We build laboratory and research robots and sell them through dealers, who install and service them. The dealers ask for a wheeled mobile manipulator with two arms that fetches and sorts light goods indoors, among people.

1. We expect to sell 100 a year. Works cost may be €30,000 at most, for a list price near €65,000.
2. Each hand carries 5 kg wherever it can reach. With both hands loaded, the robot must not tip when standing on a level floor.
3. It picks goods off the floor, gripper pointing down, 250 mm ahead of its base. It sets them on a shelf 1,500 mm high, gripper level, 500 mm ahead of its base.
4. It grips goods up to 110 mm wide with 100 N from each side. Customers' own tools must fit the same place: ISO 9409-1-40-4-M6, with power and data.
5. The base fits within 650 by 650 mm. With its arms down, the robot passes a 900 mm door.
6. It drives at 1.3 m/s on the level, takes ramps of 1 in 12 and crosses 10 mm sills.
7. It stops within 1.5 m from full speed. When it is stopped or loses power, neither arms nor goods may drop.
8. It works 4 hours on a charge, at 48 V, to suit the dealers' chargers.
9. It weighs 100 kg at most without goods, for the dealers' lifting platforms.
10. No cable runs outside the arms, where it could snag. Dealers change a joint or the battery with hand tools.
11. We are a machining and assembly shop. We have no welding, and €100,000 for all tooling.

The designer's answer:

**Floor, shelf and shoulder height**

The floor and the shelf set the layout. I take 350 mm from shoulder to elbow, 265 to the wrist pitch axis, and 324 on to the fingertips. The shoulders stand 178 mm behind the base's front edge. To pick off the floor with the gripper down, the wrist is 428 mm ahead of the shoulder and 324 up, so the shoulder may be at most √(615² − 428²) + 324 = 766 mm high. To reach the shelf with the gripper level, it must be at least 1,500 − √(615² − 354²) = 997 mm high. No fixed shoulder does both.

An arm about 95 mm longer would, but only when dead straight, and it would use up nearly the whole torque rating of the shoulder. So the torso gets a lift. A two-part telescopic column under it loses: 155 mm of base, 400 of stroke and some 200 of guide overlap already make 755 mm before the torso begins. I hang the torso in front of a fixed mast instead. The shoulders then travel 400 mm, from 682 to 1,082 mm.

The mast is an extruded 6063 channel with two 20 mm profile rails and four blocks. Both arms stretched forward load the carriage with about 250 N m. Over the 88 mm between the blocks that is 2.8 kN, or 1.4 kN a block, against a dynamic rating of about 17 kN. A 16 × 5 ball screw lifts. Even the whole loaded robot, 125 kg, would need only 1,230 N × 0.2 m/s = 246 W, so a braked 400 W servo with 1,400 N at the nut is ample.

The price of this layout is that the head comes down in front of the mast. In the lower part of the travel it must face forward. A safety bumper on the mast's top guards the narrow gap.

**Keeping it upright**

With both arms out forward and 5 kg in each hand, the robot wants to turn over its front casters. Steel plates in the tail, 31 kg with their centre at least 0.42 m behind those casters' wheels, hold back 128 N m. I estimate that 69 N m remain in reserve, so without the plates it falls. Stretching the base to the permitted 650 mm instead gains 94 kg × 9.81 × 0.074 m = 68 N m, which leaves almost nothing. I accept the plates and their mass.

Two hub motors drive, with four swivel casters around them. On a rigid axle the drive wheels would hang in the air at the foot of a ramp: there the floor drops 8.5 mm away from them. They sit on sprung trailing arms that drop 12 mm. Spring and weight press each wheel down with 220 N, but the floor's push back also tips the robot, by 2 × 220 N × 0.155 m = 68 N m. So whenever the robot stands, a solenoid bolt locks each trailing arm, and it drives only with both manipulator arms drawn in.

Braking eases a trailing wheel. At a friction of 0.4 the pair holds 137 N, against 102 N of pull on the ramp.

**Fourteen joints inside the price**

Stretched out, 5 kg at 0.935 m asks 46 N m of the shoulder. The arm's own 14 kg adds an estimated 51.

| Joints | Needed, N m | Rated, N m | Brake at the joint, N m |
|---|---|---|---|
| shoulder pitch and roll | 97 | 108 | 161 |
| upper-arm twist, elbow | 49 | 51 | 101 |
| forearm twist, wrist pitch | 19 | 51 | 63 |
| wrist yaw | 13 | 14 | 32 |

The smallest size can't serve the forearm, since 19 exceeds 14. So there are three sizes of one pattern: a strain wave reducer, a frameless motor and a spring-applied brake in a turned housing. Complete drive modules would save assembly. At a rough €1,500 to 2,000 each, though, fourteen would eat most of the €30,000. We turn housings ourselves, so the cost aim decides for building the joints here.

Every joint has a hollow shaft with a 9 mm liner. The arm's leads bunch to 6 mm inside it, so nothing hangs outside. From the second joint on, each lead is soldered to its own joint's board on the bench, so that no plug has to pass a bore there.

The elbow axis stands 20 mm forward of the tubes, which lets the arm fold to 135°. The last axis is a second bend, not a roll. It aims the gripper well, but turning the gripper about its own axis takes the rest of the arm.

**Links, frame and skin**

Most links are thin-walled drums that cross tubes. Milled from solid, most of the metal would become chips. Investment castings in A356-T6 give the walls directly, and I machine only the fitting faces and the holes. Round tubes and cups are turned from 6061. Links join by spigots with radial screws, and spring pins take the torque. The elbow plate is 8 mm thick. With its axis vertical it bends flat-wise under 49 N m: 49,000 / (72 × 8² / 6) = 64 MPa, against a yield of about 275. Fatigue at its holes and round the 44 mm cable way is still to be calculated.

Since we don't weld, the torso frame is a 10 mm spine, a cross beam and two shoulder plates, milled, dowelled and screwed.

Tooling money goes where it must. Chest and back are moulded in ABS with 1.2° of draft, because formed sheet can't carry their screw posts and wells. The base shell has none of those, so it is formed over a simple tool. Hoods, neck and small covers are printed in PA12 and need no tool.

**Gripper**

Two fingers on parallelograms open to 2 × (21.1 + 52 − 8) = 130 mm. A spur drive would need a brake to hold the goods. One worm between two wheels should hold by itself at its 4.8° lead, so that a brake would only have to guard against shaking. At the motor's peak of 1.2 N m, and about 42 % efficiency, the worm pushes with 1,000 N. Each wheel takes 500 N at 15 mm radius, which gives 500 × 15 / 72 = 104 N at the pad in the worst position.

**Putting it together, and opening it again**

The base is built first, then the lift as a unit, the base shell over the mast, the torso frame with its head, and the arms from the shoulder outward. The battery slides in last through a hatch in the left flank, and its plug is the main isolator. In the mast, three flat cables roll in an energy chain.

**Against the brief**

- Cost: not costed; it and the tooling must be priced before release. Building our own joints, the printed covers and the formed base serve it.
- 5 kg a hand: to be tested. The ratings cover the estimated loads, but upper-arm twist and elbow have only 4 % in hand, and wrist yaw 7 %. Reducer life and motor heat at these loads are not worked out yet.
- No tipping: to be tested. Straight back is the worst direction, with an estimated 51 N m left. Shoulder brakes that catch both loaded arms on their way down add up to 2 × (161 − 97) = 128 N m, so the controller slows arms the further they reach out, down to 0.2 m/s at the hands when both are stretched. Dropping for 0.03 s until the brakes bite, such an arm reaches 0.47 rad/s, and at 11.5 kg m² it stops in 11.5 × 0.47 / 64 = 0.08 s. I estimate that the robot then rocks by 1.3°, of the 4.6° at which it would fall.
- Floor and shelf: met. The floor pick reaches 322 mm ahead of the base, the shelf 533 with the gripper's axis 60 mm above it.
- Grip: 130 mm met. The 104 N is at peak torque and depends on worm friction, so it is to be tested.
- Tool face: missed until pin and neck are changed, then to be tested with customers' tools. Screws, recess and pin have the standard's diameters, and five contacts carry power and data. But the standard has a hole where the hand's pin stands out 5.5 mm, so the pin must become removable, and the 52 mm neck must be turned to 50. The recess is 8 mm deep, because at 4 mm a tool with a longer spigot would stand off the face.
- Size: met. The base is 556 by 576 mm over its buttons, and would be 650 long with a longer tail. The robot is 794 wide over the elbow covers with its grippers shut.
- Speed: met, 1.5 m/s. Ramps: to be tested. At a friction of 0.4 there are 137 N against 102, at 0.5 m/s. Sills: missed in reverse, because the wheels pull well only forward; forward to be tested. Neither lidar nor camera sees the floor behind the robot, so the dealers mark sills on its map, and the controller crosses them forward only. Is that enough for the dealers? At a 10 mm edge a 75 mm caster needs a push of √(37.5² − 27.5²) / 27.5 = 0.93 times its load, so a run-up or bigger casters have to be settled first.
- Stopping: 1.5² / (2 × 1) = 1.1 m on the level, if friction reaches 0.4. To be tested.
- Among people: not shown. The lidar isn't specified as a safety scanner and looks forward only. Contact forces and a safety-rated guard for driving both ways must be worked out.
- Nothing drops: met for the arms at rest, as the table shows. The lift's brake needs at most 1,230 × 0.005 / 2π = 0.98 N m, which the motor's order must specify. If power fails while a loaded elbow moves down, a brake like that of the wrist pitch would have only 63 − 49 = 14 N m left to stop it. So elbow and upper-arm twist have brakes of 1 N m at the motor, which leave 1 × 101 − 49 = 52 N m; how far the arm runs on is to be tested. Such stops can load the shoulder's reducers with up to 161 N m, and those of upper-arm twist and elbow with up to 101, above their peaks of 157 and 70, so their momentary limits must be checked. At 64 mm across, these brakes still pass the 65 mm seat and don't lengthen the housing. For the goods: missed. They hang on the worm's friction, which is to be tested; since shaking can loosen it, the grip motor needs a spring-applied brake. Wrist yaw has only 1 N m in hand, too little for a longer gripper, so the brake must reach back into the 20 mm bore behind the tool face; whether one fits there has to be checked. The neck servos have no brake. The model that follows has no grip brake yet, and that holds up its release.
- 4 hours: 48 V × 30 Ah / 4 h allows 360 W on average. To be tested.
- Mass: missed. It comes to about 115 kg without cables, and the tail plates are the reason. A tail lengthened to the permitted 650 mm, with its casters moved back as far, would need 128 / (9.81 × 0.494) = 26 kg of them. The model doesn't have that tail: the hatch, the battery's hold on the plates and the casters' room to swivel have to be worked out for it. I know no cheap cure for the other 10 kg: can the dealers lift 110 kg plus cables?
- Cables and service: met. To free a link, its spring pins are punched inward and must be picked out.
- Shop: no welds. Tooling isn't costed.

design.py (build123d, millimetres) builds the pieces and their assembly, and ends with product, the parts list, where each made piece names the folder of its shop programs. Its other words: bodies: what moves as one, the first standing still; joins: how the copies of a body hold; joints: a tree, each at 0 in the pose drawn; stops: copies that meet at the end of a range; loops: pins that close a linkage; couples: gears, screws, belts and cables; rolls: how it runs on the floor; springs: their two ends; cables: drawn only; order: each copy with the way it comes from, and how far; show: about six seconds of the product at work; along: threaded on before the wire is fixed; bends: pressed aside as the other moves; yearly: how many are made in a year; spec: the ratings, loads, sizes and flows of such a product; drives: what moves each axis; tools: tool points with their payload. Part 1 of 5:

FILE: design.py
"""Dual-arm wheeled mobile manipulator. It faces -y; left and right are its own, so its left arm is at +x."""

import functools
import math
from bisect import bisect
from collections import defaultdict
from itertools import accumulate
from typing import NamedTuple

from build123d import *


# ---------------------------------------------------------------- general sizes
FIT = 0.03  # play of a pilot, off the shaft
SPIGOT_FIT = 0.14  # the same between a link and its socket
PRESS = 0.02  # interference of a press fit, ground or reamed
TURNED_PRESS = 0.07  # the same on a turned face
BOND = 0.04  # play of a glued seat
LEAD_IN = 0.5
GAP = 0.5  # between links that turn on each other
SHELL = 2.5  # wall of the plastic covers
PITCH = {2: 0.4, 2.5: 0.45, 3: 0.5, 4: 0.7, 5: 0.8, 6: 1, 8: 1.25, 12: 1.75}
CLEARANCE = {2: 2.4, 2.5: 2.9, 3: 3.4, 4: 4.5, 5: 5.5, 6: 6.6, 8: 9}
CAP_HEAD = {2: 3.8, 2.5: 4.5, 3: 5.5, 4: 7, 5: 8.5, 6: 10, 8: 13}
BUTTON_HEAD = {3: (5.7, 1.65), 5: (9.5, 2.75)}
SUNK_HEAD = 2.24  # ISO 10642, times the thread
SUNK_BELOW = 0.3  # a countersunk head lies this far under a curved face

POSE = {"right": (15, 2, 17, 28, 31, -18, 28, 4), "left": (23, -5, 9, 25, 24, 4, 52, 44)}
SIDES = {"right": -1, "left": 1}

# ---------------------------------------------------------------- skeleton
SHOULDER_X, SHOULDER_Y, SHOULDER_Z = 303, -72, 1072
UPPER_ARM, ELBOW_OFFSET, FOREARM, WRIST, HAND = 350, 20, 265, 92, 58


# ---------------------------------------------------------------- joint cartridges
class Cartridge(NamedTuple):
    ring: float  # reducer, outside
    length: float  # from its output face to its back
    ring_width: float
    output: float  # its output face
    output_circle: float
    stator: float
    stator_bore: float
    stator_length: float
    brake: float
    board: float
    screws: int  # on each of its two circles
    ratio: int
    rated: float  # N m at the joint
    peak: float

    mount_circle = property(lambda c: c.ring - 6)
    housing = property(lambda c: c.stator + 5)
    teeth = property(lambda c: c.output / 2 - 9)  # radius
    ring_z = property(lambda c: c.ring_width - c.length)  # front of the reducer's ring
    seat = property(lambda c: c.length + HOUSING_FLANGE)  # depth of the seat in the link
    bearing_z = property(lambda c: -c.length - 2)  # front of the rotor's front bearing
    leads = property(lambda c: max(WIRE_CIRCLE / 2, c.stator_bore / 2 + 3.5))  # radius at which the motor's leads leave: straight out of the stator's back, clear of the rotor
    wall_z = property(lambda c: -c.seat - c.stator_length - 1.5)  # inner face of the rear wall
    brake_z = property(lambda c: c.wall_z - REAR_WALL)
    board_z = property(lambda c: c.brake_z - BRAKE_LENGTH - STANDOFF)


# The reducers are the long hat type. Sizes 17 and 14 are the catalogue's SHG-2SO units. Size 25 is that gear set in an outer ring made to order by its supplier,
# since the catalogue's 110 flange doesn't go under a shoulder hood 114 wide.
CARTRIDGE = {  # stretched out with 5 kg, J1 and J2 hold 97 N m, J3 and J4 49, J5 and J6 19 and J7 13: each is under its rated torque
    25: Cartridge(96, 34, 25, 80, 62, 76, 48, 21, 68, 63, 16, 161, 108, 157),
    17: Cartridge(80, 32.5, 25, 64, 54, 60, 36, 19, 56, 63, 8, 101, 51, 70),
    14: Cartridge(70, 28.5, 20, 54, 44, 50, 32, 15, 50, 54, 8, 101, 14, 36),
}
SIZES = (25, 25, 17, 17, 17, 17, 14)  # J1 to J7
HOUSING_FLANGE, SEAT_RING = 6, 8
PILOT, PILOT_LENGTH = 30, 3
ROTOR_END, ROTOR_JOURNAL, ROTOR_SEAT, ROTOR_BORE = 16, 17, 22, 13
ROTOR_FLAT = 7.5  # from the axis; the flats drive the wave generator and the brake disc
ROTOR_BEARING = (17, 26, 5)  # 6803
SEAL = (17, 23, 3)
SHIM, END_FLOAT = (21, 26, 0.8), 0.03  # the rotor's two bearings stand between solid shoulders, which take the wave generator's thrust either way; the shim is picked for this float
INNER_SEAL, INNER_SEAL_Z = (15, 21, 3), -7.5  # keeps the reducer's grease out of the hollow shaft
TUBE_BEARING, TUBE_BEARING_DEPTH = (12, 18, 4), 15.7  # 6701; its far face, behind the motor housing
DISC_FLOAT, HUB_DEPTH = 0.5, 7  # the brake disc's play each way; where the encoder hub begins, behind the motor housing
MOTOR_RING, OUTPUT_RING, RING_GAP = (30.4, 35.4, 4), (12.04, 29, 1.5), 1.5  # multipole encoder rings, and how far they run from the board
TUBE, TUBE_BORE, LINER_BORE, LINER_FLARE = 12, 10, 9, 11.6
BUS_GRIP = (6, 14, 3)  # a split rubber bush in the board's bore grips the bus, so that no twist reaches its solder: bore, flange and height
REAR_WALL, BRAKE_LENGTH, STANDOFF = 6, 11, 8
STRONG_BRAKE = 64  # across, for upper arm twist and elbow: it stops a loaded elbow on its way down, and still passes the seat of size 17
BOARD, JOINT_BOARD_BORE, STANDOFF_CIRCLE, WIRE_CIRCLE = 1.6, 12, 42, 45
BOARD_FLATS = 57  # across two flats, with which the board of J1 passes the mast's channel
BUS_IN, BUS_OUT = (12, -18.5, 3.5), (21, 30)  # the tail of the plug that comes in along the board: x, y and height; radius and angle of the soldered lead that goes on
LAMP_PLUG = (26, 59, 4.3)  # radius, angle and height
LEAD_BUSH = (4.8, 6, REAR_WALL)  # where cables pass through metal: bore, outside, length
NECK_BUSH = (12, 14, 6)
MAST_BUSH = (16, 10)  # a strain relief at each end of the rolling cables
RIBBONS = {"power": (13, 3.2), "data": (9, 2), "stop": (4, 2)}  # flat cables of the mast, width and thickness: the last two lie side by side on the first
STACK = (RIBBONS["power"][0], RIBBONS["power"][1] + RIBBONS["data"][1])
LEAD_ANGLE = 150  # where the motor and brake leads rise
WIRE_HOLES = ((*BUS_OUT, 2, 7.2, 3), (WIRE_CIRCLE / 2, LEAD_ANGLE, 3, 5.4, 1.75))  # where the bus and the motor are soldered to the board: radius, angle, count, pitch and diameter
FLANGE = 7  # what the output screws clamp

# ---------------------------------------------------------------- arm
J1_X = 176  # output faces: J1 from the robot's middle, the others from their link's origin
J2_Y, J3_Z, J4_X, J5_Z, J6_X, J7_Y = 40, -259, 77, -198, 75, -42
DRUM_WALL, CAP_LENGTH, CAP_SPIGOT = 3, 6, 10
SPIGOT_WALL = 6
CUP = {1: (86, 76, 48, 14), 3: (92, 80, 37, 16), 5: (86, 76, 20, 13)}  # twist cups, by joint: outside, bore, length, depth of the socket
CUP_PINS, SQUARE = (10, 110, 190, 290), (0, 90, 180, 270)  # radial spring pins take the torque and the play of every spigot; they give to the 0.1 by which the drilled holes may miss each other
FLUTES, FLUTE_CUTTER, FLUTE_DEPTH, FLUTE_LENGTH = 18, 10, 1.3, 31
SLEEVE, SLEEVE_END, SLEEVE_CIRCLE = 108, 87, 102
SHOULDER_DRUM, SHOULDER_WIDTH, SHOULDER_NECK, SHOULDER_FLANGE = 104, 44, 80, 4
SHOULDER_BLEND, SHOULDER_WAY = 12, 24  # where the neck meets the drum; the cable's way through the drum's wall
HOOD_ROWS = ((-67.5, 53.5), (-58, 56), (-48, 57.5), (-20, 57.5), (0, 56.5), (14, 55), (76, 54))  # height and half width; the last 58 are a dome
HOOD_DOME, HOOD_DEPTH, HOOD_FULLNESS = 58, 1.17, 2.4
HOOD_BAND = 40  # degrees from the vertical: under a crisp edge the front tucks in to the tube's collar
HOOD_SCREW, LAMP_Y, LAMP_Z, LAMP = (20, -56), -67.5, -18, 12
YOKE_PLATE, YOKE_DISC, YOKE_FOOT, YOKE_FLANGE = 16, 74, -63, 102
YOKE_WIDTH, YOKE_ROUND, YOKE_RIB, YOKE_WAY = 80, 119, (27, 23.5), (12, -61, -47)  # at the foot; its back; x and y where its two ribs begin; the cable's way
TUBE_TOP, TUBE_COLLAR, TUBE_COLLAR_LENGTH, TUBE_SOCKET, TUBE_UPPER, TUBE_LOWER = -68, 108, 17, 98, 102, 98
ELBOW_DRUM, ELBOW_END = 92, -53
ELBOW_PLATE, ELBOW_WAY, SIDE_COVER, COVER_EDGE = 8, 44, 17, 5
FOREARM_TUBE, FOREARM_WALL, BOSS, BOSS_Z, BOSS_CIRCLE, NOSE_SPIGOT = 88, 3.5, 74, -90, 60, 14
WRIST_DRUM, WRIST_END = 90, -59
HAND_DRUM, HAND_END, HAND_NECK = 78, 46, 52
BRACKET_CORNER, BRACKET_SEAT = (-36, -76), {6: 66, 7: 56}  # heights between which the wrist bracket turns its corner; its two recesses
BRACKET, BRACKET_FILLET, WRIST_COVER = 12, 8, 18  # its thickness and inside corner; the top of its cover
TOOL_CIRCLE, TOOL_RECESS, TOOL_PIN = 40, 25, 6  # ISO 9409-1-40-4-M6
TOOL_PLUG, TOOL_PLUG_AT = (8, 6), 18  # five spring contacts in the flange, which meet as the gripper goes on
BLEND = 5

# ---------------------------------------------------------------- gripper: x across, y toward the tips, from the tool flange
INNER_PIVOT, OUTER_PIVOT, CRANK = (21.1, 86), (39.1, 70), (52, 50)  # a parallelogram, drawn open
OUTER_ELBOW = (19, -11)
FINGER, PAD, PAD_FACE, FINGER_TIP = 12, 2, 8, 38
LINK, LINK_PLAY, PIVOT = 4, 0.3, 5
GRIPPER_BODY, GRIPPER_NECK, GRIPPER_PALM, GRIPPER_SLOT = 23.5, 22, 16, 10.5  # half thicknesses
GRIPPER_OUTLINE = ((26, 6), (26, 11, 8), (35, 21, 8), (36, 29, 4), (52, 30, 3), (52, 73, 3), (46, 98, 12), (29, 115, 6))
GRIPPER_STEPS, GRIPPER_WALL_END = (29, 73), 52
COUPLING, TONGUE, TONGUE_SCREW = 6, (44, 17, 16), (17, 18)
GRIPPER_SCREW, GRIPPER_BOARD, GRIPPER_BOARD_Y, GRIPPER_BOARD_SCREW, GRIPPER_BOARD_Z = (45, 37), (72, 20), 43, 32, 14.2
GEAR_MODULE, WHEEL_TEETH, WORM_PITCH_D, WORM_LENGTH, BACKLASH, DRIVE_PIN = 1, 30, 12, 18, 0.15, 8.5
GRIP_MOTOR, GRIP_MOTOR_FACE, MOTOR_PLATE, THRUST_BLOCK, THRUST_Y = (22, 65), 66, (22, 6, 29), (12, 8, 25), 99
NEEDLE_BEARING = (4, 14, 4)  # AXK 0414 between two washers

# ---------------------------------------------------------------- lift
MAST_X, MAST_FRONT, MAST_BACK, MAST_SIDE, MAST_REAR, MAST_Z, MAST_TOP = 63, -27, 44, 5, 8, 181, 975
COVER_FRONT, COVER_WALL, SLOT, COVER_TAB, COVER_SCREW_Y, COVER_SCREW_Z = -37, 3, 57, (52, -7), -15, (215, 407, 940)
STRIP, STRIP_THICK, STRIP_Y, STRIP_Z = 38, 3, -33, 222
LIFT_RANGE, LIFT_LEAD = (-390, 10), 5
SCREW_Y, RAIL_X, RAIL_Z, RAIL_LENGTH, RAIL_PITCH, RAIL_SEAT, RAIL = 15, 35, 340, 600, 60, 37, (20, 17.5)  # HGR20 rails
BLOCK, BLOCK_Z, BLOCK_HOLES, BLOCK_HEIGHT = (44, 77.5), (800, 888), (32, 36), 30  # HGH20CA blocks
CARRIAGE_Z, CARRIAGE, CARRIAGE_X, POST_X, POSTS = (756, 933), 12, 56.5, (20, 28), ((756, 775), (825, 863), (913, 933))
POST_SCREW_Z, BRACKET_SCREW_X, SCREW_GROOVE = (766, 835, 853, 923), (32, 44), 1.5
POST_DOWEL_Z, SWITCH_CAM_X = 844, 50.5  # carriage and nut bracket are this wide where they pass the limit switches
NUT_BRACKET, NUT, NUT_CIRCLE = 32, (28, 48, 10), 38  # SFU1605 nut
FOOT_X, FOOT_BACK, FOOT_TOP, FOOT_BOLTS, FOOT_SCREW_Z, MAST_SCREW_Y = 85, 48, 245, (74, (-15, 5, 25)), (194, 220), (8, 26)
LIFT_MOTOR, LIFT_MOTOR_Z, LIFT_MOTOR_PILOT, LIFT_MOTOR_CIRCLE = (60, 112), 169, 50, 70  # 60 frame servo
THRUST_BEARING, TOP_BEARING, TOP_PLATE, SCREW_CAP, SCREW_CAP_CIRCLE = (12, 28, 16), (10, 26, 8), 12, 41.6, 34
COUPLING_Z, COUPLING_SCREW = 183, (10.5, (6, 28))
LOWER_BUFFER, LOWER_BUFFER_BORE, UPPER_BUFFER, UPPER_BUFFER_X = (28, 12), 18, (15, 20), 42
LIMIT_SWITCH, LIMIT_SWITCH_HOLES, LIMIT_SWITCH_Z = (10, 6, 22), 8, (335, 945)
MAST_CABLES, SWITCH_CABLE = (40, -20.2), (44, -2)  # where they rise through the foot
CLIP_Y, CLIP_FOOT, CLIP_Z, CLIP = -11.2, 4.4, (300, 375, 450, 580), 12  # clips and the chain's fixed end stand on the left cover, behind the cables' lane
RUN_OUT, BRUSH = (18, 30, -8), (12, 3, 1.5)  # both slots run out through the top, so that nothing in them meets an end; their brush: width and thickness of its back, thickness of its bristles
BUMPER, BUMPER_SCREW, BUMPER_CABLE = 25, (30, 24), (51, 17)  # the safety bumper on the mast, which collar, back and head pass closely
HAND_KEY, KEY_HOLE = 5, 7  # a hexagon key in the screw's top winds the lift against its slipping brake, without power
CHAIN, CHAIN_BEND, CHAIN_Y, CHAIN_END, CHAIN_SCREWS = (12, 22), 38, -18, 26, (7, 19)  # energy chain: height and width, radius, middle; length of an end link, and its holes
CHAIN_FIXED_Z, CHAIN_LOOP_Z = 525, 500  # lower face of the fixed end; middle of the bend, which goes half as far as the carriage
COLLAR_Y, COLLAR_FLANGE, COLLAR_FOOT, COLLAR_HEAD, COLLAR_STEP, COLLAR_TOP, SHOE_TOP = 5, 246, 200, 190, 183, 238, 279
COLLAR_WALL, COLLAR_DRAFT = 3, 1.3  # the flange leans in by this much
FIN, FIN_Y, FIN_FOOT, FIN_TIP, FIN_TOP = 10, 1, 92, 73, 483
FIN_SCREWS = {275: 30, 455: 16}  # heights and lengths

# ---------------------------------------------------------------- torso and head
CHEST_FULLNESS, BACK_FULLNESS, TORSO_BOTTOM, TORSO_TOP = 3.5, 3.1, 741, 1149
TORSO_ROWS = (  # height, half width, depth before and behind the shoulders' axis
    (TORSO_BOTTOM, 28, 21, 30), (746, 48, 28, 42), (758, 72, 37, 58), (785, 101, 48, 80), (839, 136, 59, 102), (894, 161, 67, 114), (949, 180, 72, 120),
    (1017, 191, 74, 123), (1060, 190, 74, 123), (1090, 184, 72, 121), (1115, 170, 69, 116), (1132, 149, 64, 108), (1143, 122, 60, 96), (TORSO_TOP, 88, 55, 84))
SEAM = 0.2  # between chest and back
TORSO_DRAFT, BOSS_DRAFT = 1.2, 0.7  # degrees
NECK_OPENING, CHEST_POST = (68, 49, 29), 60  # half width, and reach into chest and back; length of the chest's spacers
SPINE_Y, SPINE, SPINE_TOP, SPINE_BOTTOM, SHOULDER_PLATE = -43, 10, 1130, 752, 10
SHOULDER_SCREW_Z, SHOULDER_DOWEL_Z, NECK_SCREW_X = (957, 995, 1125.5), 976, (18, 46)
BEAM, BEAM_Z, BEAM_FRONT, BEAM_SCREW_X, BEAM_SCREW_Y, BEAM_DOWEL_Y = 10, 1011, -114, (48, 112), (-66, -106), -86  # the beam between the shoulder plates
BEAM_WAY, BEAM_WAY_X = (44, 24), (-72, 0, 72)
BEAM_DOWEL_SLOT = 7  # the beam's height is set by its screws, so its dowel goes into an upright slot in the shoulder plate
SHELL_SCREWS = ((108, 920), (102, 994), (102, 1122))
STIFFENER, STIFFENER_Z, STIFFENER_SCREW_Z = (80, 35, 6), (812, 1005), (960, 993)
TORSO_CABLE_Z, TORSO_UNIT = 795, (72, 925)
CHANNEL_X, CHANNEL_Y, CHANNEL_Z = 88, -40, 1000  # the mast passes through the back with 25 to spare at its sides; in front, where the gap is 3, its bumper guards it
FIN_CHANNEL = (106, 884, 902)  # the same for the fins: half width, and the heights between which it narrows
RELEASE_AT, RELEASE_Y, RELEASE_WELL = (128, 960), 18, 30  # the buttons that open each arm's brakes lie in wells in the back
BOOT_X, BOOT_Z, BOOT_FRONT, BOOT_SCREW_X = 46, 727, -76, 14
NECK_Y, NECK_PLATE, NECK, NECK_DEPTH, NECK_Z, NECK_WAIST, NECK_TOP = -82, 6, 72, 52, 1140, 1160, 1186
NECK_COLLAR, NECK_BRIM, NECK_COLLAR_LEG, NECK_CABLE_X = (78, 45, 21), 3, 52, 25
PITCH_Z = 1202
SERVO, SERVO_AXIS, HORN, HORN_CIRCLE, SERVO_HOLES = (46.5, 28.5, 34), 11.25, (20.5, 2), 16, (11, (-12, -32))
HEAD, HEAD_RISE, HEAD_FRONT, HEAD_BACK, HEAD_ROUND, VISOR = (228, 106), 34, -61, 40, 33, (214, 87, 3)
HEAD_BRACKET, HEAD_BRACKET_BACK, HEAD_BRACKET_END, HEAD_BRACKET_SCREW = 3, 22, -16, (9, 36)
CAMERA, CAMERA_BACK, CAMERA_Z, CAMERA_SCREW = (90, 25, 25), -28, 56, 22.5

# ---------------------------------------------------------------- base
BASE_PLAN = ((233, -250, 25), (277, -206, 20), (277, 70, 120), (176, 326, 55))  # one side's corners and their radii
BASE_BOTTOM, BASE_TOP, BASE_EDGE, BASE_WALL, BASE_HOLE = 42, 158, 9, 3, 190
BASE_DRAFT = 1.2  # degrees
WINDOW_X, WINDOW_Z, WINDOW, WINDOW_LAP = 218, (58, 86), 2, 6
WINDOW_SAW, WINDOW_DEPTH = 80, 15  # the slot's ends are those of the saw
FLOOR, DECK = 8, 12
FLOOR_PLAN = ((119, -243, 5), (119, -150, 20), (140, -130, 20), (222, -130, 3), (222, -81, 3), (182, -81, 3), (182, -36, 3), (158, -36, 6), (158, -4, 6), (182, -4, 3), (182, 8, 3), (185, 14, 3), (185, 174, 5))
BASE_POSTS, BASE_POST = ((102, -218), (158, -96), (170, 23)), 20
CASTERS, CASTER_WHEEL, CASTER_WIDTH, CASTER_TRAIL, CASTER_HEIGHT, CASTER_HOLES, CASTER_SWEEP = ((200, -189), (136, 256)), 75, 54, 14, 95, 66, 118
# Plates in the tail balance the arms
WEIGHT, WEIGHTS, WEIGHT_FRONT, WEIGHT_INSET, WEIGHT_BOLTS = 12, 4, 176, 6.5, ((50, 200), (50, 290))
PACK, PACK_END, PACK_Y, PACK_SCREWS = (326, 123, 82), 185, 112.5, (52, 32)  # the pack slides out through a hatch in the left flank
PACK_PLATE, PACK_PLATE_REAR, PACK_PLATE_SCREW_Y, PACK_PLUG, PACK_HANDLE = 6, 198, 189, (70, 100, 86, 110), (112, 156, 86, 96)  # the last two: y and z, from and to
HATCH_SAW, HATCH_RUN, HATCH_TOP, HATCH_SCREWS, HATCH_FOOT = 100, ((308, 79), (264, 187)), 136, ((85, 68), (140, 116)), 5  # the hatch's ends are those of the saw
FAN, FAN_AT, FAN_HOLES = (50, 15), (66, -212), 40
WHEEL, WHEEL_X, WHEEL_WIDTH, WHEEL_Y, AXLE = 110, 235, 50, -20, 14
SWING_X, SWING, SWING_TOP, SWING_PIVOT, SWING_BOSS, SPRING_Y = 196, 24, 85, (-114, 67), 11, -18  # the arms trail, so that braking eases a wheel and doesn't jack the tail up
STOP_PIN, STOP_PIN_AT, STOP_HOLE = 6, (-87, 72), 13  # this play lets the wheel drop 12: the foot of a 1 in 12 ramp takes 8.5, a 10 mm sill 6.5
CLEVIS, CLEVIS_Y, CLEVIS_FLOOR, CLEVIS_SCREWS = 45, (-127, -81), 4.5, (17.5, (-122, -103, -89))
WASHER = (8.4, 16, 1.6)
BUMP_STOP = (8.4, 16, 28)  # a spacer in the spring
SPRING, SPRING_WIRE, SPRING_FREE, SPRING_COILS = 24, 2.8, 90, 11  # 6 N/mm, 190 N as fitted
# Whenever the wheel brakes are on, a solenoid's bolt stands behind a horn on each swing arm, so that the springs can't push the robot over.
LOCK_AT, LOCK_BOLT, LOCK_STROKE, LOCK_REACH, LOCK_PLAY, HORN_WIDTH, HORN_TOP = (152, -56), 10, 12, 14, 1, 14, 134
DECK_WINDOWS = ((90, -122, -60), (80, 76, 164), (100, -230, -212))  # half width, from and to
STOP_BUTTON, PANEL_HOLE, PANEL_DEPTH = (180, 55), 22.5, 22  # 22 mm panel devices
PANEL, PANEL_Z = {"Power button": -176, "Reset button": -138, "Charge socket": -100}, 118  # on the left flank
ANTENNA_AT, ANTENNA_POST, ANTENNA_SCREW, ANTENNA_FLANGE = (236, 0), (41, 33, 38), 24.5, 3
POWER_BOARD, POWER_BOARD_AT, POWER_BOARD_HOLES, POWER_BOARD_RISE = (104, 84), (104, 2), (94, 74), 8  # a hand reaches its fuses through the hatch
SPACERS = {"Standoff": (3, STANDOFF, 16), "Spacer": (3, POWER_BOARD_RISE, 6), "Chest post": (4, CHEST_POST, 8)}  # thread, length and stud
EAR = 10  # mounting ears of the bought units: their sizes, and where they stand
UNITS = {"Computer": (132, 100, 33), "Wheel driver": (70, 150, 30), "Lift driver": (56, 46, 70), "Converter": (40, 70, 32),
         "Safety relay": (23, 70, 50), "Contactor": (30, 44, 46), "Lidar": (56, 56, 40), "Terminal block": (36, 50, 24), "Hub": (36, 50, 18), "Swing lock": (56, 26, 26)}
FLOOR_UNITS = (("Lift driver", 0, -62, 0), ("Converter", -92, -142, 0), ("Safety relay", -52, -142, 0), ("Contactor", 42, -144, 0), ("Contactor", 98, -144, 0), ("Lidar", 0, -214, 90), ("Computer", -96, -20, 90))
WHEEL_DRIVER_Y = -168
POWER_PLUGS = {"wheel driver": (-34, -27), "lift driver": (-18, -27), "mast": (-2, -27), "contactor": (20, -30), "pack": (40, -14), "converter": (-30, 35), "power button": (-4, 35), "charge socket": (34, 35)}
POWER_PLUG_HEIGHT = 16


# ================================================================ features
ADD, CUT, COMMON = Mode.ADD, Mode.SUBTRACT, Mode.INTERSECT
X, Y, Z = Vector(1, 0, 0), Vector(0, 1, 0), Vector(0, 0, 1)
WAYS = {"x": X, "y": Y, "z": Z}
SKETCH_ON = {"x": Plane.YZ, "y": Plane.XZ, "z": Plane.XY}


def outline(points):
    """A polygon. A third number rounds that corner, or chamfers it if negative."""
    if sum(a[0] * b[1] - a[1] * b[0] for a, b in zip(points, [*points[1:], points[0]])) < 0:
        points = points[::-1]
    with BuildSketch() as sketch:
        Polygon(*[p[:2] for p in points], align=None)
        for x, y, *edge in points:
            if edge and edge[0]:
                corner = sketch.vertices().sort_by_distance((x, y, 0))[0]
                fillet(corner, edge[0]) if edge[0] > 0 else chamfer(corner, -edge[0])
    return sketch.sketch


def both_sides(half):
    """The corners of an outline that is symmetric about x = 0."""
    return [*half, *[(-x, *rest) for x, *rest in half[::-1] if x]]


def oblong(u0, u1, v0, v1, radius=0):
    return outline([(u0, v0, radius), (u1, v0, radius), (u1, v1, radius), (u0, v1, radius)])


def discs(d, *centres):
    with BuildSketch() as sketch:
        with Locations(*(centres or [(0, 0)])):
            Circle(d / 2)
    return sketch.sketch


def stadium(length, width, at=(0, 0)):
    with BuildSketch() as sketch:
        with Locations(at):
            SlotOverall(length, width)
    return sketch.sketch


def hexagon(across_flats):
    with BuildSketch() as sketch:
        RegularPolygon(across_flats / 2, 6, major_radius=False)
    return sketch.sketch


def belt(*circles):
    """The outline round circles (x, y, radius), taken anticlockwise; a radius of 0 is a corner, a negative one a hollow."""
    runs = []
    for (x0, y0, r0), (x1, y1, r1) in zip(circles, [*circles[1:], circles[0]]):
        turn = math.atan2(y1 - y0, x1 - x0) - math.acos((r0 - r1) / math.hypot(x1 - x0, y1 - y0))
        out = Vector(math.cos(turn), math.sin(turn))
        runs.append((Vector(x0, y0) + out * r0, Vector(x1, y1) + out * r1))
    with BuildSketch() as sketch:
        with BuildLine():
            for (start, end), (following, _) in zip(runs, [*runs[1:], runs[0]]):
                Line(start, end)
                if (following - end).length > 1e-6:
                    TangentArc(end, following, tangent=end - start)
        make_face()
    return sketch.sketch


def prism(sketch, axis, start, end, mode=ADD):
    """Extrudes a sketch along an axis. Its coordinates are (y, z), (x, z) or (x, y)."""
    return extrude(Pos(WAYS[axis] * start) * (SKETCH_ON[axis] * sketch), end - start, dir=WAYS[axis], mode=mode)


def rod(d, axis, start, end, at=(0, 0), mode=ADD):
    return prism(discs(d, at), axis, start, end, mode)


def turned(profile, at=Location(), mode=ADD):
    """Revolves corners (radius, height) about the z axis of a place."""
    return revolve(at * (Plane.XZ * outline(profile)), Axis.Z.located(at), mode=mode)


def capsule(d, centre, end):
    """A round bar along z, domed about that centre at one end."""
    r, tip = d / 2, centre - math.copysign(d / 2, end - centre)
    with BuildSketch(mode=Mode.PRIVATE) as half:
        with BuildLine():
            Polyline((0, tip), (0, end), (r, end), (r, centre))
            TangentArc((r, centre), (0, tip), tangent=(0, centre - end))
        make_face()
    revolve(Rot(0, 0, 270) * (Plane.XZ * half.sketch), Axis.Z)


def spot(origin, out, x_dir=None):
    """A place whose z axis points out."""
    return Location(Plane(origin, x_dir=x_dir, z_dir=out))


def polar(radius, degrees):
    return radius * math.cos(math.radians(degrees)), radius * math.sin(math.radians(degrees))


def ring(circle, count, z, first=0, at=Location(), under=False):
    """Places on a bolt circle; under turns them over."""
    return [at * Pos(*polar(circle / 2, first + 360 * k / count), z) * Rot(180 * under, 0, 0) for k in range(count)]


def radial(d, count, z, first=0, at=Location()):
    """Places round a cylinder, pointing outward."""
    return [at * Rot(0, 0, first + 360 * k / count) * Pos(d / 2, 0, z) * Rot(0, 90, 0) for k in range(count)]


def radial_at(d, angles, z, at=Location()):
    return [radial(d, 1, z, angle, at)[0] for angle in angles]


def lifted(places, height):
    return [place * Pos(0, 0, height) for place in places]


class Holes(NamedTuple):
    """Like holes, each going down the z axis of its place."""

    places: list
    d: float
    depth: float  # at the full diameter
    thread: float = 0  # tapped depth
    sink: float = 0  # countersink, across
    bore: tuple = ()  # counterbore: across, deep
    reamed: bool = False

    core = property(lambda h: round(h.d - PITCH[h.d], 1 if h.d > 3 else 2) if h.thread else h.d)


def tapped(places, size, depth, through=False):
    return Holes(places, size, depth + (2.5 if through else 2) * PITCH[size], depth + 2 * PITCH[size] * through)


def clear(places, size, depth, bore=0):
    return Holes(places, CLEARANCE[size], depth + 0.5, bore=(CAP_HEAD[size] + 0.5 + 0.5 * (size > 3), bore) if bore else ())


def sunk(places, size, depth, below=0):
    return Holes(places, CLEARANCE[size], depth + 0.5, sink=SUNK_HEAD * size + 2 * below)


def reamed(places, d, depth):
    return Holes(places, d, depth, reamed=True)


def drill(patterns):
    for h in patterns:
        r, core = h.d / 2, h.core / 2
        mouth = [(h.sink / 2, 0), (r, r - h.sink / 2)] if h.sink else [(h.bore[0] / 2, 0), (h.bore[0] / 2, -h.bore[1]), (r, -h.bore[1])] if h.bore else [(r, 0)]
        thread = [(r, -h.thread), (core, -h.thread)] if h.thread else []
        tool = turned([(0, 0.2), (mouth[0][0], 0.2), *mouth[not h.sink:], *thread, (core, -h.depth), (0, -h.depth - 0.6 * core)], mode=Mode.PRIVATE)
        for places in [[place] for place in h.places] if h.sink else [h.places]:
            with Locations(*places):
                add(tool, mode=CUT)


def hollow(*cores):
    for core in cores:
        add(core, mode=CUT)


def bore_out(places, d, depth):
    """Flat-bottomed holes of a bought or printed piece."""
    with Locations(*places):
        Cylinder(d / 2, depth, align=(Align.CENTER, Align.CENTER, Align.MAX), mode=CUT)


def threads(places, d, depth, male=False, pitch=None):
    return [{"male": male, "d": d, "pitch": pitch or PITCH[d], "from": list(p.position), "to": list((p * Pos(0, 0, -depth)).position)} for p in places]


def make_turned(profile, holes=()):
    with BuildPart() as part:
        turned(profile)
        drill(holes)
    return part.part


def section(z, half_width, front, back, fullness, taper, middle):
    """A superellipse at a height: 2 is an ellipse, 3 is full. Along y it shrinks by the taper toward the middle height."""
    edges = []
    for depth in (back, -front):
        turns = [k * math.pi / 400 for k in range(401)]
        fine = [Vector(half_width * math.copysign(abs(math.cos(t)) ** (2 / fullness), math.cos(t)), depth * abs(math.sin(t)) ** (2 / fullness) * (0 < k < 400), z) for k, t in enumerate(turns)]
        run = [0, *accumulate((b - a).length for a, b in zip(fine, fine[1:]))]
        spots = [(bisect(run, s := run[-1] * k / 12) - 1, s) for k in range(1, 12)]
        points = [fine[0], *(fine[i] + (fine[i + 1] - fine[i]) * ((s - run[i]) / (run[i + 1] - run[i])) for i, s in spots), fine[-1]]
        ways = [Vector(0, way * depth, 0).normalized() * (run[-1] / 12) for way in (1, -1)]
        ways = [way + Vector(-end.X, 0, middle - z) * (taper * way.Y) for way, end in zip(ways, (points[0], points[-1]))]
        points = [p + Vector(-p.X, 0, middle - z) * (taper * p.Y) for p in points]
        edges.append(Edge.make_spline(points, ways, parameters=list(range(13)), scale=False))
    return Wire(edges)


def even(rows, count):
    """Rows at even steps, on curves that pass through the given ones and never overshoot them."""
    steps = [math.hypot(b[0] - a[0], b[1] - a[1]) for a, b in zip(rows, rows[1:])]
    rates = [[(v - u) / h for u, v in zip(a, b)] for a, b, h in zip(rows, rows[1:], steps)]
    slopes = [rates[0], *([2 * p * q / (p + q) if p * q > 0 else 0 for p, q in zip(a, b)] for a, b in zip(rates, rates[1:])), rates[-1]]
    out = []
    for i in range(count):
        s, k = i * sum(steps) / (count - 1), 0
        while k < len(steps) - 1 and s > steps[k]:
            s, k = s - steps[k], k + 1
        t, h = s / steps[k], steps[k]
        out.append([(1 + 2 * t) * (1 - t) ** 2 * a + t * (1 - t) ** 2 * h * p + t * t * (3 - 2 * t) * b + t * t * (t - 1) * h * q for a, b, p, q in zip(rows[k], rows[k + 1], slopes[k], slopes[k + 1])])
    return out


@functools.cache
def sculpted(rows, fullness, wall=0, count=22, draft=0):
    """A smooth body through rows (height, half width, depth in front, depth behind); with a wall, the room inside it."""
    taper, middle = math.tan(math.radians(draft)) / max(row[1] for row in rows), (rows[0][0] + rows[-1][0]) / 2
    rows = even(rows, count)
    if wall:
        inner = []
        for k, row in enumerate(rows):
            below, above = rows[max(k - 1, 0)], rows[min(k + 1, count - 1)]
            slopes = [(b - a) / (above[0] - below[0]) for a, b in zip(below[1:], above[1:])]
            rise = wall * slopes[0] / math.hypot(1, slopes[0])
            inner.append([row[0] + rise, *(size + slope * rise - wall * math.hypot(1, slope) for size, slope in zip(row[1:], slopes))])
        rows = inner
    return Solid.make_loft([section(*row, fullness, taper, middle) for row in rows])


# ================================================================ standard parts
def make_screw(standard, size, length):
    r, key = size / 2, {2: 1.5, 2.5: 2, 3: 2.5, 4: 3, 5: 4, 6: 5, 8: 6}.get(size, 2) * (1 if standard == "ISO4762" else 0.8)
    tip = [(r, 0.12 * size - length), (r - 0.12 * size, -length), (0, -length)]
    if standard == "ISO4762":
        top, head = size, [(CAP_HEAD[size] / 2, size, -0.1 * size), (CAP_HEAD[size] / 2, 0), (r, 0)]
    elif standard == "ISO7380":
        across, top = BUTTON_HEAD[size]
        head = [(0.24 * across, top), (0.44 * across, 0.55 * top), (across / 2, 0.15 * top), (across / 2, 0), (r, 0)]
    elif standard == "ISO10642":
        top, head = 0, [(SUNK_HEAD * r, 0), (r, r - SUNK_HEAD * r)]
    else:  # set screw
        top, head, key = 0, [(r, 0)], r
    with BuildPart() as part:
        turned([(0, top), *head, *tip])
        prism(hexagon(key), "z", top, top - 0.42 * size, CUT)
    return part.part


def make_dowel(d, length):
    return make_turned([(0, 0), (d / 2, 0, -0.1 * d), (d / 2, length, -0.1 * d), (0, length)])


def make_spring_pin(d, length):
    """ISO 8752, as it sits in its hole."""
    with BuildPart() as part:
        turned([(0.3 * d, 0), (d / 2, 0, -0.1 * d), (d / 2, length, -0.1 * d), (0.3 * d, length)])
        prism(oblong(0, d, -0.05 * d, 0.05 * d), "z", 0, length, CUT)
    return part.part


def make_ring(bore, outside, width):
    return make_turned([(bore / 2, 0), (outside / 2, 0), (outside / 2, width), (bore / 2, width)])


def make_mast_bush():
    with BuildPart() as part:
        rod(MAST_BUSH[0], "z", 0, -MAST_BUSH[1])
        prism(oblong(-STACK[0] / 2 - 0.1, STACK[0] / 2 + 0.1, -STACK[1] / 2 - 0.1, STACK[1] / 2 + 0.1, 1), "z", 0, -MAST_BUSH[1], CUT)
    return part.part


def make_spacer(size, length, stud):
    with BuildPart() as part:
        prism(hexagon(2 * size - 1), "z", 0, length)
        rod(size, "z", 0, -stud)
        bore_out([Pos(0, 0, length)], size, 4 * size - 6)
    return part.part


def make_insert(size, length):
    return make_turned([(size / 2, 0), (size / 2 + 0.5, 0), (size / 2 + 0.5, -length), (size / 2, -length)])


def make_bearing_ring(bore, outside, width, inner):
    parting = bore + 0.32 * (outside - bore)
    return make_ring(bore, parting, width) if inner else make_ring(parting + 0.1, outside, width)


# ================================================================ joint cartridge: z runs out through the output face
def mount_places(size, z, at=Location()):
    c = CARTRIDGE[size]
    return ring(c.mount_circle, c.screws, z, 180 / c.screws, at)


def output_places(size, z, at=Location()):
    c = CARTRIDGE[size]
    return ring(c.output_circle, c.screws, z, 180 / c.screws, at)


def dowel_place(size, z, at=Location()):
    return ring(CARTRIDGE[size].output_circle, 1, z, 0, at)


def standoff_places(z):
    return ring(STANDOFF_CIRCLE, 3, z, 90, under=True)


def seat_holes(size, at=Location(), thick=SEAT_RING):
    """What a link needs to hold a cartridge."""
    return [tapped(mount_places(size, -CARTRIDGE[size].seat, at), 3, thick, through=True)]


def output_holes(size, at=Location(), thick=FLANGE):
    """What a link needs to be driven by a cartridge."""
    return [clear(output_places(size, thick, at), 3, thick, thick - FLANGE if thick > FLANGE + 1 else 0), reamed(dowel_place(size, thick, at), 3.02, thick + 1)]


def make_circular_spline(size):
    """The reducer's output, in one with the inner ring of its crossed-roller bearing."""
    c = CARTRIDGE[size]
    r, teeth, seal = c.output / 2, c.teeth, INNER_SEAL[1] / 2
    with BuildPart() as part:
        turned([(PILOT / 2, 0, -0.3), (r, 0, -LEAD_IN), (r, -11), (r + 2.5, -13.5), (r, -16), (r, 2 - c.length), (teeth, 2 - c.length), (teeth, -8),
                (seal, -8), (seal, -PILOT_LENGTH), (PILOT / 2, -PILOT_LENGTH)])
        bore_out(output_places(size, 0), 3, 7.5)
        bore_out(dowel_place(size, 0), 3 - PRESS, 5)
    return part.part


def make_flexspline(size):
    """The hat-shaped flexspline, in one with the outer ring of the crossed-roller bearing."""
    c = CARTRIDGE[size]
    r, teeth, spigot, back = c.output / 2 + 0.05, c.teeth - 0.1, (c.stator + 2 - FIT) / 2, -c.length
    with BuildPart() as part:
        turned([(r, c.ring_z), (c.ring / 2, c.ring_z, -0.2), (c.ring / 2, back), (spigot, back), (spigot, back - 1.5, -0.3), (spigot - 3, back - 1.5), (spigot - 3, back),
                (teeth - 0.8, back), (teeth - 0.8, -9), (teeth, -9), (teeth, back + 1), (r, back + 1), (r, -16), (r + 2.5, -13.5), (r, -11)])
        bore_out(mount_places(size, c.ring_z) + ring(c.mount_circle, 2, c.ring_z), CLEARANCE[3], c.ring_width)
    return part.part


def make_flatted_hub(profile):
    """What a flat of the rotor shaft drives."""
    with BuildPart() as part:
        turned(profile)
        prism(discs(ROTOR_END) & oblong(-ROTOR_END, ROTOR_FLAT + FIT, -ROTOR_END, ROTOR_END), "z", 0, -2 * BRAKE_LENGTH, CUT)
    return part.part


def make_wave_generator(size):
    r = CARTRIDGE[size].teeth - 1
    return make_flatted_hub([(0, -9), (r, -9), (r, -15), (12, -15), (12, -19), (0, -19)])


def motor_housing_profile(size):
    c = CARTRIDGE[size]
    r, pilot, bearing = c.stator / 2, (c.housing - FIT) / 2, ROTOR_BEARING[1] / 2
    return [(r + 1, -c.length, -0.3), (c.ring / 2, -c.length, -0.3), (c.ring / 2, -c.seat, -0.3), (pilot, -c.seat), (pilot, c.brake_z, -LEAD_IN), (bearing - 1.5, c.brake_z),
            (bearing - 1.5, c.wall_z - ROTOR_BEARING[2]), (bearing, c.wall_z - ROTOR_BEARING[2]), (bearing, c.wall_z, -0.3), (r - 1.5, c.wall_z), (r - 1.5, c.wall_z + 1.5), (r, c.wall_z + 1.5),
            (r, 1 - c.seat, -0.3), (r + 1, 1 - c.seat)]


def motor_housing_holes(size):
    c = CARTRIDGE[size]
    return [clear(mount_places(size, -c.length), 3, HOUSING_FLANGE), tapped(ring(c.mount_circle, 2, -c.length), 3, HOUSING_FLANGE, through=True),
            tapped(standoff_places(c.brake_z), 3, REAR_WALL, through=True), Holes([Pos(*polar(c.leads, LEAD_ANGLE), c.brake_z) * Rot(180, 0, 0)], LEAD_BUSH[1], REAR_WALL + 1.5)]


def make_motor_housing(size):
    return make_turned(motor_housing_profile(size), motor_housing_holes(size))


def front_plate_profile(size):
    c = CARTRIDGE[size]
    rim, hub, nose, face = (c.stator + 2 - FIT) / 2, 15, 2 - c.length, -c.length - 1.5
    back, shoulder = c.bearing_z - ROTOR_BEARING[2], c.bearing_z + END_FLOAT + SHIM[2]
    return [(SEAL[1] / 2, nose, -0.3), (hub, nose, -0.3), (hub, face), (rim, face), (rim, 1 - c.seat, -0.3), (hub, 1 - c.seat), (hub, back),
            (ROTOR_BEARING[1] / 2, back, -0.3), (ROTOR_BEARING[1] / 2, shoulder), (SEAL[1] / 2, shoulder)]


def make_front_plate(size):
    return make_turned(front_plate_profile(size))


def rotor_shaft_profile(size):
    c = CARTRIDGE[size]
    end, journal, seat, shoulder = (ROTOR_END + PRESS) / 2, (ROTOR_JOURNAL + PRESS / 2) / 2, (ROTOR_SEAT - BOND) / 2, 9.75
    front, tail, slip = c.bearing_z - ROTOR_BEARING[2], c.brake_z - BRAKE_LENGTH, (ROTOR_END - BOND) / 2
    nose, lip = INNER_SEAL_Z + INNER_SEAL[2] + 1, INNER_SEAL[0] / 2
    return [(ROTOR_BORE / 2, nose), (lip, nose, -0.3), (lip, -9), (end, -9, -0.3), (end, -19), (journal, -19, -0.25), (journal, front), (shoulder, front), (shoulder, front - 1), (seat + 1.5, front - 1), (seat + 1.5, front - 2.5),
            (seat, front - 2.5), (seat, c.wall_z + 1, -0.3), (shoulder, c.wall_z + 1), (shoulder, c.wall_z), (journal, c.wall_z), (journal, c.brake_z - 0.5, -0.3), (slip, c.brake_z - 0.5),
            (slip, tail, -0.3), (ROTOR_BORE / 2, tail)]


def rotor_flats(size):
    shoulder = CARTRIDGE[size].brake_z - 0.5
    return [oblong(-14, 14, *heights, 6) for heights in ((-19, 0), (shoulder - 22, shoulder))]


def make_rotor_shaft(size):
    with BuildPart() as part:
        turned(rotor_shaft_profile(size))
        for flat in rotor_flats(size):
            prism(flat, "x", ROTOR_FLAT, ROTOR_END, CUT)
    return part.part


def cable_tube_profile(size):
    tail, pressed, pilot = CARTRIDGE[size].board_z + RING_GAP, (PILOT + TURNED_PRESS) / 2, (PILOT - FIT) / 2
    return [(TUBE_BORE / 2, PILOT_LENGTH, -2), (pilot, PILOT_LENGTH, -LEAD_IN), (pilot, 0), (pressed, 0), (pressed, -PILOT_LENGTH, -0.3), (TUBE / 2, -PILOT_LENGTH), (TUBE / 2, tail, -0.3), (TUBE_BORE / 2, tail)]


def make_cable_tube(size):
    return make_turned(cable_tube_profile(size))


def make_stator(size):
    """The laminated stack, with its potted winding heads."""
    c = CARTRIDGE[size]
    r, bore, back = (c.stator - BOND) / 2, c.stator_bore / 2, -c.seat - c.stator_length
    return make_turned([(bore + 1, -c.seat), (r - 2, -c.seat, 1), (r - 2, -c.seat - 3), (r, -c.seat - 3), (r, back), (bore, back), (bore, -c.seat - 3), (bore + 1, -c.seat - 3)])


def make_rotor(size):
    c = CARTRIDGE[size]
    front, back = c.bearing_z - ROTOR_BEARING[2] - 2.5, c.wall_z + 2
    return make_turned([(ROTOR_SEAT / 2, front), (c.stator_bore / 2 - 0.5, front), (c.stator_bore / 2 - 0.5, back), (ROTOR_SEAT / 2, back)])


def make_brake_body(size, across=0):
    """Pressure plate, armature and magnet body; z = 0 lies on the motor housing."""
    r = (across or CARTRIDGE[size].brake) / 2
    with BuildPart() as part:
        turned([(11, 0), (r, 0), (r, -BRAKE_LENGTH, -LEAD_IN), (11, -BRAKE_LENGTH), (11, -3.6), (17.3, -3.6), (17.3, -1.4), (11, -1.4)])
        bore_out(standoff_places(-BRAKE_LENGTH), CLEARANCE[3], BRAKE_LENGTH)
        prism(Rot(0, 0, LEAD_ANGLE) * oblong(WIRE_CIRCLE / 2 - 3, r + 3, -3, 3, 2), "z", 0, -BRAKE_LENGTH, CUT)  # way for the leads
    return part.part


def make_brake_disc():
    """Floats on the shaft's flat, between its shoulder and the encoder hub, so that both faces grip."""
    front, back = -2 * DISC_FLOAT, DISC_FLOAT - HUB_DEPTH
    return make_flatted_hub([(0, front), (10.5, front), (10.5, -1.5), (17, -1.5), (17, -3.5), (10.5, -3.5), (10.5, back), (0, back)])


RING_FACE = RING_GAP - BRAKE_LENGTH - STANDOFF  # of both encoder rings; z = 0 lies on the motor housing, as on the hub


def encoder_hub_profile():
    bore, seat, rim = ROTOR_END / 2, (TUBE_BEARING[1] + BOND) / 2, (MOTOR_RING[0] - BOND) / 2
    flange, shoulder, floor = -BRAKE_LENGTH - 1, RING_FACE + MOTOR_RING[2], TUBE_BEARING[2] - TUBE_BEARING_DEPTH
    return [(bore, -HUB_DEPTH, -0.3), (10.5, -HUB_DEPTH, -0.3), (10.5, flange), (rim + 1.5, flange), (rim + 1.5, shoulder), (rim, shoulder), (rim, -TUBE_BEARING_DEPTH, -0.3),
            (seat, -TUBE_BEARING_DEPTH, -0.3), (seat, floor), (bore, floor)]


def make_encoder_hub():
    """On the tail of the rotor shaft: carries the motor's encoder ring, and the rear bearing of the cable tube."""
    return make_turned(encoder_hub_profile())


def liner_length(size):
    return math.floor(-CARTRIDGE[size].board_z - RING_GAP)


def make_tube_liner(size):
    """The bus twists in it. Its flared end is caught between the tube's tail, on which z = 0 lies, and the bus grip."""
    wall, length = (TUBE_BORE - LINER_BORE) / 2, liner_length(size)
    return make_turned([(LINER_BORE / 2, -wall, -wall), (LINER_FLARE / 2, -wall), (LINER_FLARE / 2, 0), (TUBE_BORE / 2, 0), (TUBE_BORE / 2, length), (LINER_BORE / 2, length)])


def make_bus_grip():
    """z = 0 lies on the board's outer face."""
    bore, flange, high = BUS_GRIP
    return make_turned([(bore / 2, -BOARD), (JOINT_BOARD_BORE / 2, -BOARD), (JOINT_BOARD_BORE / 2, 0), (flange / 2, 0), (flange / 2, high, -1), (bore / 2, high, -1)])


def make_joint_board(size):
    """That of size 14 is the hand board, which also feeds the tool."""
    with BuildPart() as part:
        prism(discs(CARTRIDGE[size].board) & oblong(-BOARD_FLATS, BOARD_FLATS, -BOARD_FLATS / 2, BOARD_FLATS / 2), "z", 0, BOARD)
        bore_out([Pos(0, 0, BOARD)], JOINT_BOARD_BORE, BOARD)
        bore_out(ring(STANDOFF_CIRCLE, 3, BOARD, 30), 3.2, BOARD)
        for radius, angle, count, pitch, d in WIRE_HOLES:
            bore_out([Rot(0, 0, -angle) * Pos(radius, pitch * (k - (count - 1) / 2), BOARD) for k in range(count)], d, BOARD)
    return part.part


# ================================================================ arm links, drawn for the left arm hanging
SHOULDER_SEAT_DEPTH = CARTRIDGE[25].seat
SOCKET_X = J1_X + CUP[1][2] - SHOULDER_X  # where the shoulder housing meets its cup
ELBOW_STUB = UPPER_ARM + J3_Z - CUP[3][2]  # the cups' rims, over the elbow and the wrist
WRIST_STUB = FOREARM + J5_Z - CUP[5][2]
NOSE_Z = J5_Z + CARTRIDGE[17].seat + SEAT_RING
NOSE_SOCKET = FOREARM_TUBE - 2 * DRUM_WALL


def cartridge_places(side):
    """Where each joint's output face lies on the link that holds it and on the link that it drives."""
    out, root, elbow, wrist = X * side, (side * (J1_X - SHOULDER_X), 0, 0), (side * J4_X, -ELBOW_OFFSET, 0), (side * J6_X, 0, 0)
    return [(spot(root, out, -Z), spot(root, out, Z)),
            (spot((0, J2_Y, 0), Y, -out), spot((0, J2_Y, 0), Y, Z)),
            (spot((0, 0, J3_Z), -Z, Y), spot((0, 0, J3_Z + UPPER_ARM), -Z, Y)),
            (spot(elbow, out, Z), spot(elbow, out, Y)),
            (spot((0, 0, J5_Z), -Z, Y), spot((0, 0, J5_Z + FOREARM), -Z, Y)),
            (spot(wrist, out, Z), spot(wrist, out, Y)),
            (spot((0, J7_Y, 0), -Y, -Z), spot((0, J7_Y, -WRIST), -Y, Z))]


def holder(joint, side=1):
    return cartridge_places(side)[joint - 1][0]


def driven(joint, side=1):
    return cartridge_places(side)[joint - 1][1]


def blend(part, inside, radius=BLEND):
    """Rounds the seam where two cast bodies meet: the edges that pass the test."""
    fillet([e for e in part.edges() if inside(e)], radius)


def is_seam(edge):
    return edge.geom_type not in (GeomType.LINE, GeomType.CIRCLE)


# ---- twist cups: the output of J1, J3 and J5, and the socket of the next link
def cup_screws(joint, d, at=Location()):
    _, _, length, socket = CUP[joint]
    return radial(d, 6, length - socket / 2, 30, at)


def cup_pins(joint, d, at=Location()):
    _, _, length, socket = CUP[joint]
    return radial_at(d, CUP_PINS, length - socket / 2, at)

def cup_profile(joint):
    outside, bore, length, socket = CUP[joint]
    r, inner = outside / 2, bore / 2
    waist = [(r - 2.5, 0, -LEAD_IN), (r - 2.5, length - socket), (r, length - socket, -LEAD_IN)] if joint == 1 else [(r, 0, -LEAD_IN)]
    floor = [(inner - 1.5, length - socket), (inner - 1.5, FLANGE)] if length - socket > FLANGE else []
    return [(PILOT / 2, 0, -LEAD_IN), *waist, (r, length, -LEAD_IN), (inner, length, -LEAD_IN), (inner, length - socket), *floor, (PILOT / 2, FLANGE, -LEAD_IN)]


def cup_holes(joint):
    outside, bore, _, _ = CUP[joint]
    return [*output_holes(SIZES[joint - 1]), sunk(cup_screws(joint, outside), 4, (outside - bore) / 2, SUNK_BELOW), Holes(cup_pins(joint, outside), 4, (outside - bore) / 2 + 1)]


def flute_centres():
    return [polar(CUP[3][0] / 2 + FLUTE_CUTTER / 2 - FLUTE_DEPTH, 360 * k / FLUTES) for k in range(FLUTES)]


def make_cup(joint):
    with BuildPart() as part:
        turned(cup_profile(joint))
        if joint == 3:
            prism(discs(FLUTE_CUTTER, *flute_centres()), "z", CUP[3][2], CUP[3][2] - FLUTE_LENGTH, CUT)
        drill(cup_holes(joint))
    return part.part


def spigot_holes(joint):
    across = CUP[joint][1] - SPIGOT_FIT
    return [tapped(cup_screws(joint, across, driven(joint)), 4, SPIGOT_WALL, through=True), Holes(cup_pins(joint, across, driven(joint)), 4, SPIGOT_WALL + 1)]


def spigot(joint, stock):
    """The end of a casting that goes into a twist cup; it runs on past the cup's rim by the gap."""
    _, bore, length, socket = CUP[joint]
    r, end = (bore - SPIGOT_FIT) / 2 + stock, length - socket - stock
    turned([(0, end), (r, end, 0 if stock else -LEAD_IN), (r, length + GAP), (0, length + GAP)], driven(joint))


# ---- root sleeve
def root_sleeve_profile():
    foot, end, ring_bore, bore = -SHOULDER_SEAT_DEPTH, CUP[1][2] - CUP[1][3] - GAP, CARTRIDGE[25].ring / 2 + 0.1, CUP[1][0] / 2 - 1.5
    return [(ring_bore, foot, -LEAD_IN), (SLEEVE / 2, foot, -LEAD_IN), (SLEEVE / 2, foot + 12), (ring_bore + 2, foot + 24), (ring_bore + 1.5, -4), (SLEEVE_END / 2 + 4, 8), (SLEEVE_END / 2 + 1, end, 1.5), (bore, end), (bore, 0), (ring_bore, -4)]


def root_sleeve_holes():
    return [tapped(ring(SLEEVE_CIRCLE, 4, -SHOULDER_SEAT_DEPTH, under=True), 3, 7.5)]


def make_root_sleeve():
    return make_turned(root_sleeve_profile(), root_sleeve_holes())


# ---- shoulder housing: J1 turns it, and it holds J2
def shoulder_cores(stock):
    """The rooms behind and in front of the seat, and in the neck. The drum's wall runs on across the neck and ties it to the seat; the cable passes in front of the seat."""
    room, bore, seat = SHOULDER_DRUM - 2 * DRUM_WALL, CARTRIDGE[25].housing / 2 - stock, SHOULDER_SEAT_DEPTH
    with BuildPart() as rear:
        turned([(0, 0), (room / 2, 0), (room / 2, stock - seat), (bore, stock - seat, 0 if stock else -LEAD_IN), (bore, -seat - SEAT_RING), (0, -seat - SEAT_RING)], holder(2))
    with BuildPart() as front:
        rod(room, "y", J2_Y - seat - SEAT_RING, -J2_Y)
    with BuildPart() as neck:
        rod(CUP[1][1] - 2 * SPIGOT_WALL, "x", SOCKET_X - 30, 0)
        prism(oblong(SOCKET_X, 0, -SHOULDER_NECK, SHOULDER_NECK), "y", SHOULDER_WIDTH / 2 - 4.5, SHOULDER_DRUM, CUT)
        prism(oblong(SOCKET_X, 0, -SHOULDER_NECK, SHOULDER_NECK), "y", 4.5 - SHOULDER_WIDTH / 2, -SHOULDER_DRUM, CUT)
        rod(SHOULDER_DRUM, "y", -J2_Y, J2_Y, mode=CUT)
        prism(oblong(4.5 - SHOULDER_WIDTH / 2, J2_Y - seat - SEAT_RING, -SHOULDER_WAY / 2, SHOULDER_WAY / 2, 3), "x", SOCKET_X, 0)
        rod(room, "y", -J2_Y, J2_Y, mode=CUT)
    return rear.part, front.part, neck.part


def shoulder_body(stock):
    half = SHOULDER_WIDTH / 2
    with BuildPart() as part:
        rod(SHOULDER_NECK, "x", SOCKET_X + SHOULDER_FLANGE, 0)
        rod(SHOULDER_DRUM, "y", -SHOULDER_NECK, SHOULDER_NECK)
        blend(part, is_seam, SHOULDER_BLEND)
        prism(oblong(SOCKET_X, 0, 1 - half, half - 1), "z", -SHOULDER_DRUM, SHOULDER_DRUM, COMMON)
        turned([(0, -half), (SHOULDER_DRUM / 2, -half, -1), (SHOULDER_DRUM / 2, half, -1), (0, half)], Rot(90, 0, 0))
        spigot(1, stock)
        rod(CUP[1][0], "x", SOCKET_X + GAP, SOCKET_X + SHOULDER_FLANGE)
    return part.part


def shoulder_housing_holes():
    return [*seat_holes(25, holder(2)), *spigot_holes(1)]


def make_shoulder_housing():
    with BuildPart() as part:
        add(shoulder_body(0))
        hollow(*shoulder_cores(0))
        drill(shoulder_housing_holes())
    return part.part


# ---- shoulder yoke: J2 turns it, and it carries the upper arm
def tube_screws(d):
    return radial(d, 8, TUBE_TOP - TUBE_COLLAR_LENGTH / 2 + GAP, 22.5)


def tube_pins(d):
    return radial_at(d, SQUARE, TUBE_TOP - TUBE_COLLAR_LENGTH / 2 + GAP)


def hood_screws(y):
    return [spot((side * HOOD_SCREW[0], y, HOOD_SCREW[1]), Y) for side in (1, -1)]


def yoke_fill(low, high):
    """The plate and its two ribs, seen from above; they run on down the inside of the ring."""
    x, y = YOKE_RIB
    prism(outline(both_sides([(x, J2_Y + GAP, 2), (x, y, 2), (YOKE_FLANGE, y), (YOKE_FLANGE, YOKE_FLANGE)])), "z", low, high)


def yoke_casting(stock):
    """With the arm stretched forward under 5 kg, plate and ribs bear 70 MPa at the most, and 120 at the peak of J1."""
    back, r, end = J2_Y + YOKE_PLATE, (TUBE_SOCKET - SPIGOT_FIT) / 2 + stock, TUBE_TOP - TUBE_COLLAR_LENGTH + 1 - stock
    with BuildPart() as part:
        yoke_fill(YOKE_FOOT, YOKE_DISC)
        prism(belt((0, 0, YOKE_DISC / 2), (-YOKE_WIDTH / 2, YOKE_FOOT, 0), (YOKE_WIDTH / 2, YOKE_FOOT, 0)), "y", 0, back, COMMON)
        rod(YOKE_ROUND, "z", YOKE_FOOT, YOKE_DISC, mode=COMMON)
        rod(CARTRIDGE[25].ring + 3, "y", 0, J2_Y + GAP, mode=CUT)
        rod(YOKE_DISC - 2, "y", J2_Y - stock, J2_Y + GAP)
        turned([(TUBE_SOCKET / 2 - SPIGOT_WALL, YOKE_FOOT), (YOKE_FLANGE / 2, YOKE_FOOT), (YOKE_FLANGE / 2, TUBE_TOP - stock), (r, TUBE_TOP - stock), (r, end, 0 if stock else -LEAD_IN), (TUBE_SOCKET / 2 - SPIGOT_WALL, end)])
        with BuildPart():
            yoke_fill(end, YOKE_FOOT)
            rod(TUBE_SOCKET - SPIGOT_WALL, "z", end, YOKE_FOOT, mode=COMMON)
        bore = PILOT / 2 - stock
        turned([(0, -1), (bore + LEAD_IN * (not stock), -1), *([] if stock else [(bore + LEAD_IN, 0), (bore, LEAD_IN)]), (bore, YOKE_PLATE), (0, YOKE_PLATE)], driven(2), CUT)
        prism(oblong(-YOKE_WAY[0] / 2, YOKE_WAY[0] / 2, *YOKE_WAY[1:], 5), "y", J2_Y - 1, back, CUT)
    return part.part


def yoke_holes():
    across = TUBE_SOCKET - SPIGOT_FIT
    return [*output_holes(25, driven(2), YOKE_PLATE), tapped(tube_screws(across), 4, SPIGOT_WALL + 1.5), Holes(tube_pins(across), 4, across / 2 - J2_Y + 1), clear(hood_screws(J2_Y + YOKE_PLATE), 3, YOKE_PLATE)]


def make_shoulder_yoke():
    with BuildPart() as part:
        add(yoke_casting(0))
        drill(yoke_holes())
    return part.part


# ---- shoulder hoods
def hood_body(wall=0):
    *rows, (top, dome) = HOOD_ROWS
    rows += [(top - HOOD_DOME * (1 - math.sin(t)), dome * math.cos(t)) for t in map(math.radians, (12, 24, 36, 48, 60, 70, 78, 84))]
    return sculpted(tuple((z, half, half * HOOD_DEPTH, half * HOOD_DEPTH) for z, half in rows), HOOD_FULLNESS, wall, 18)
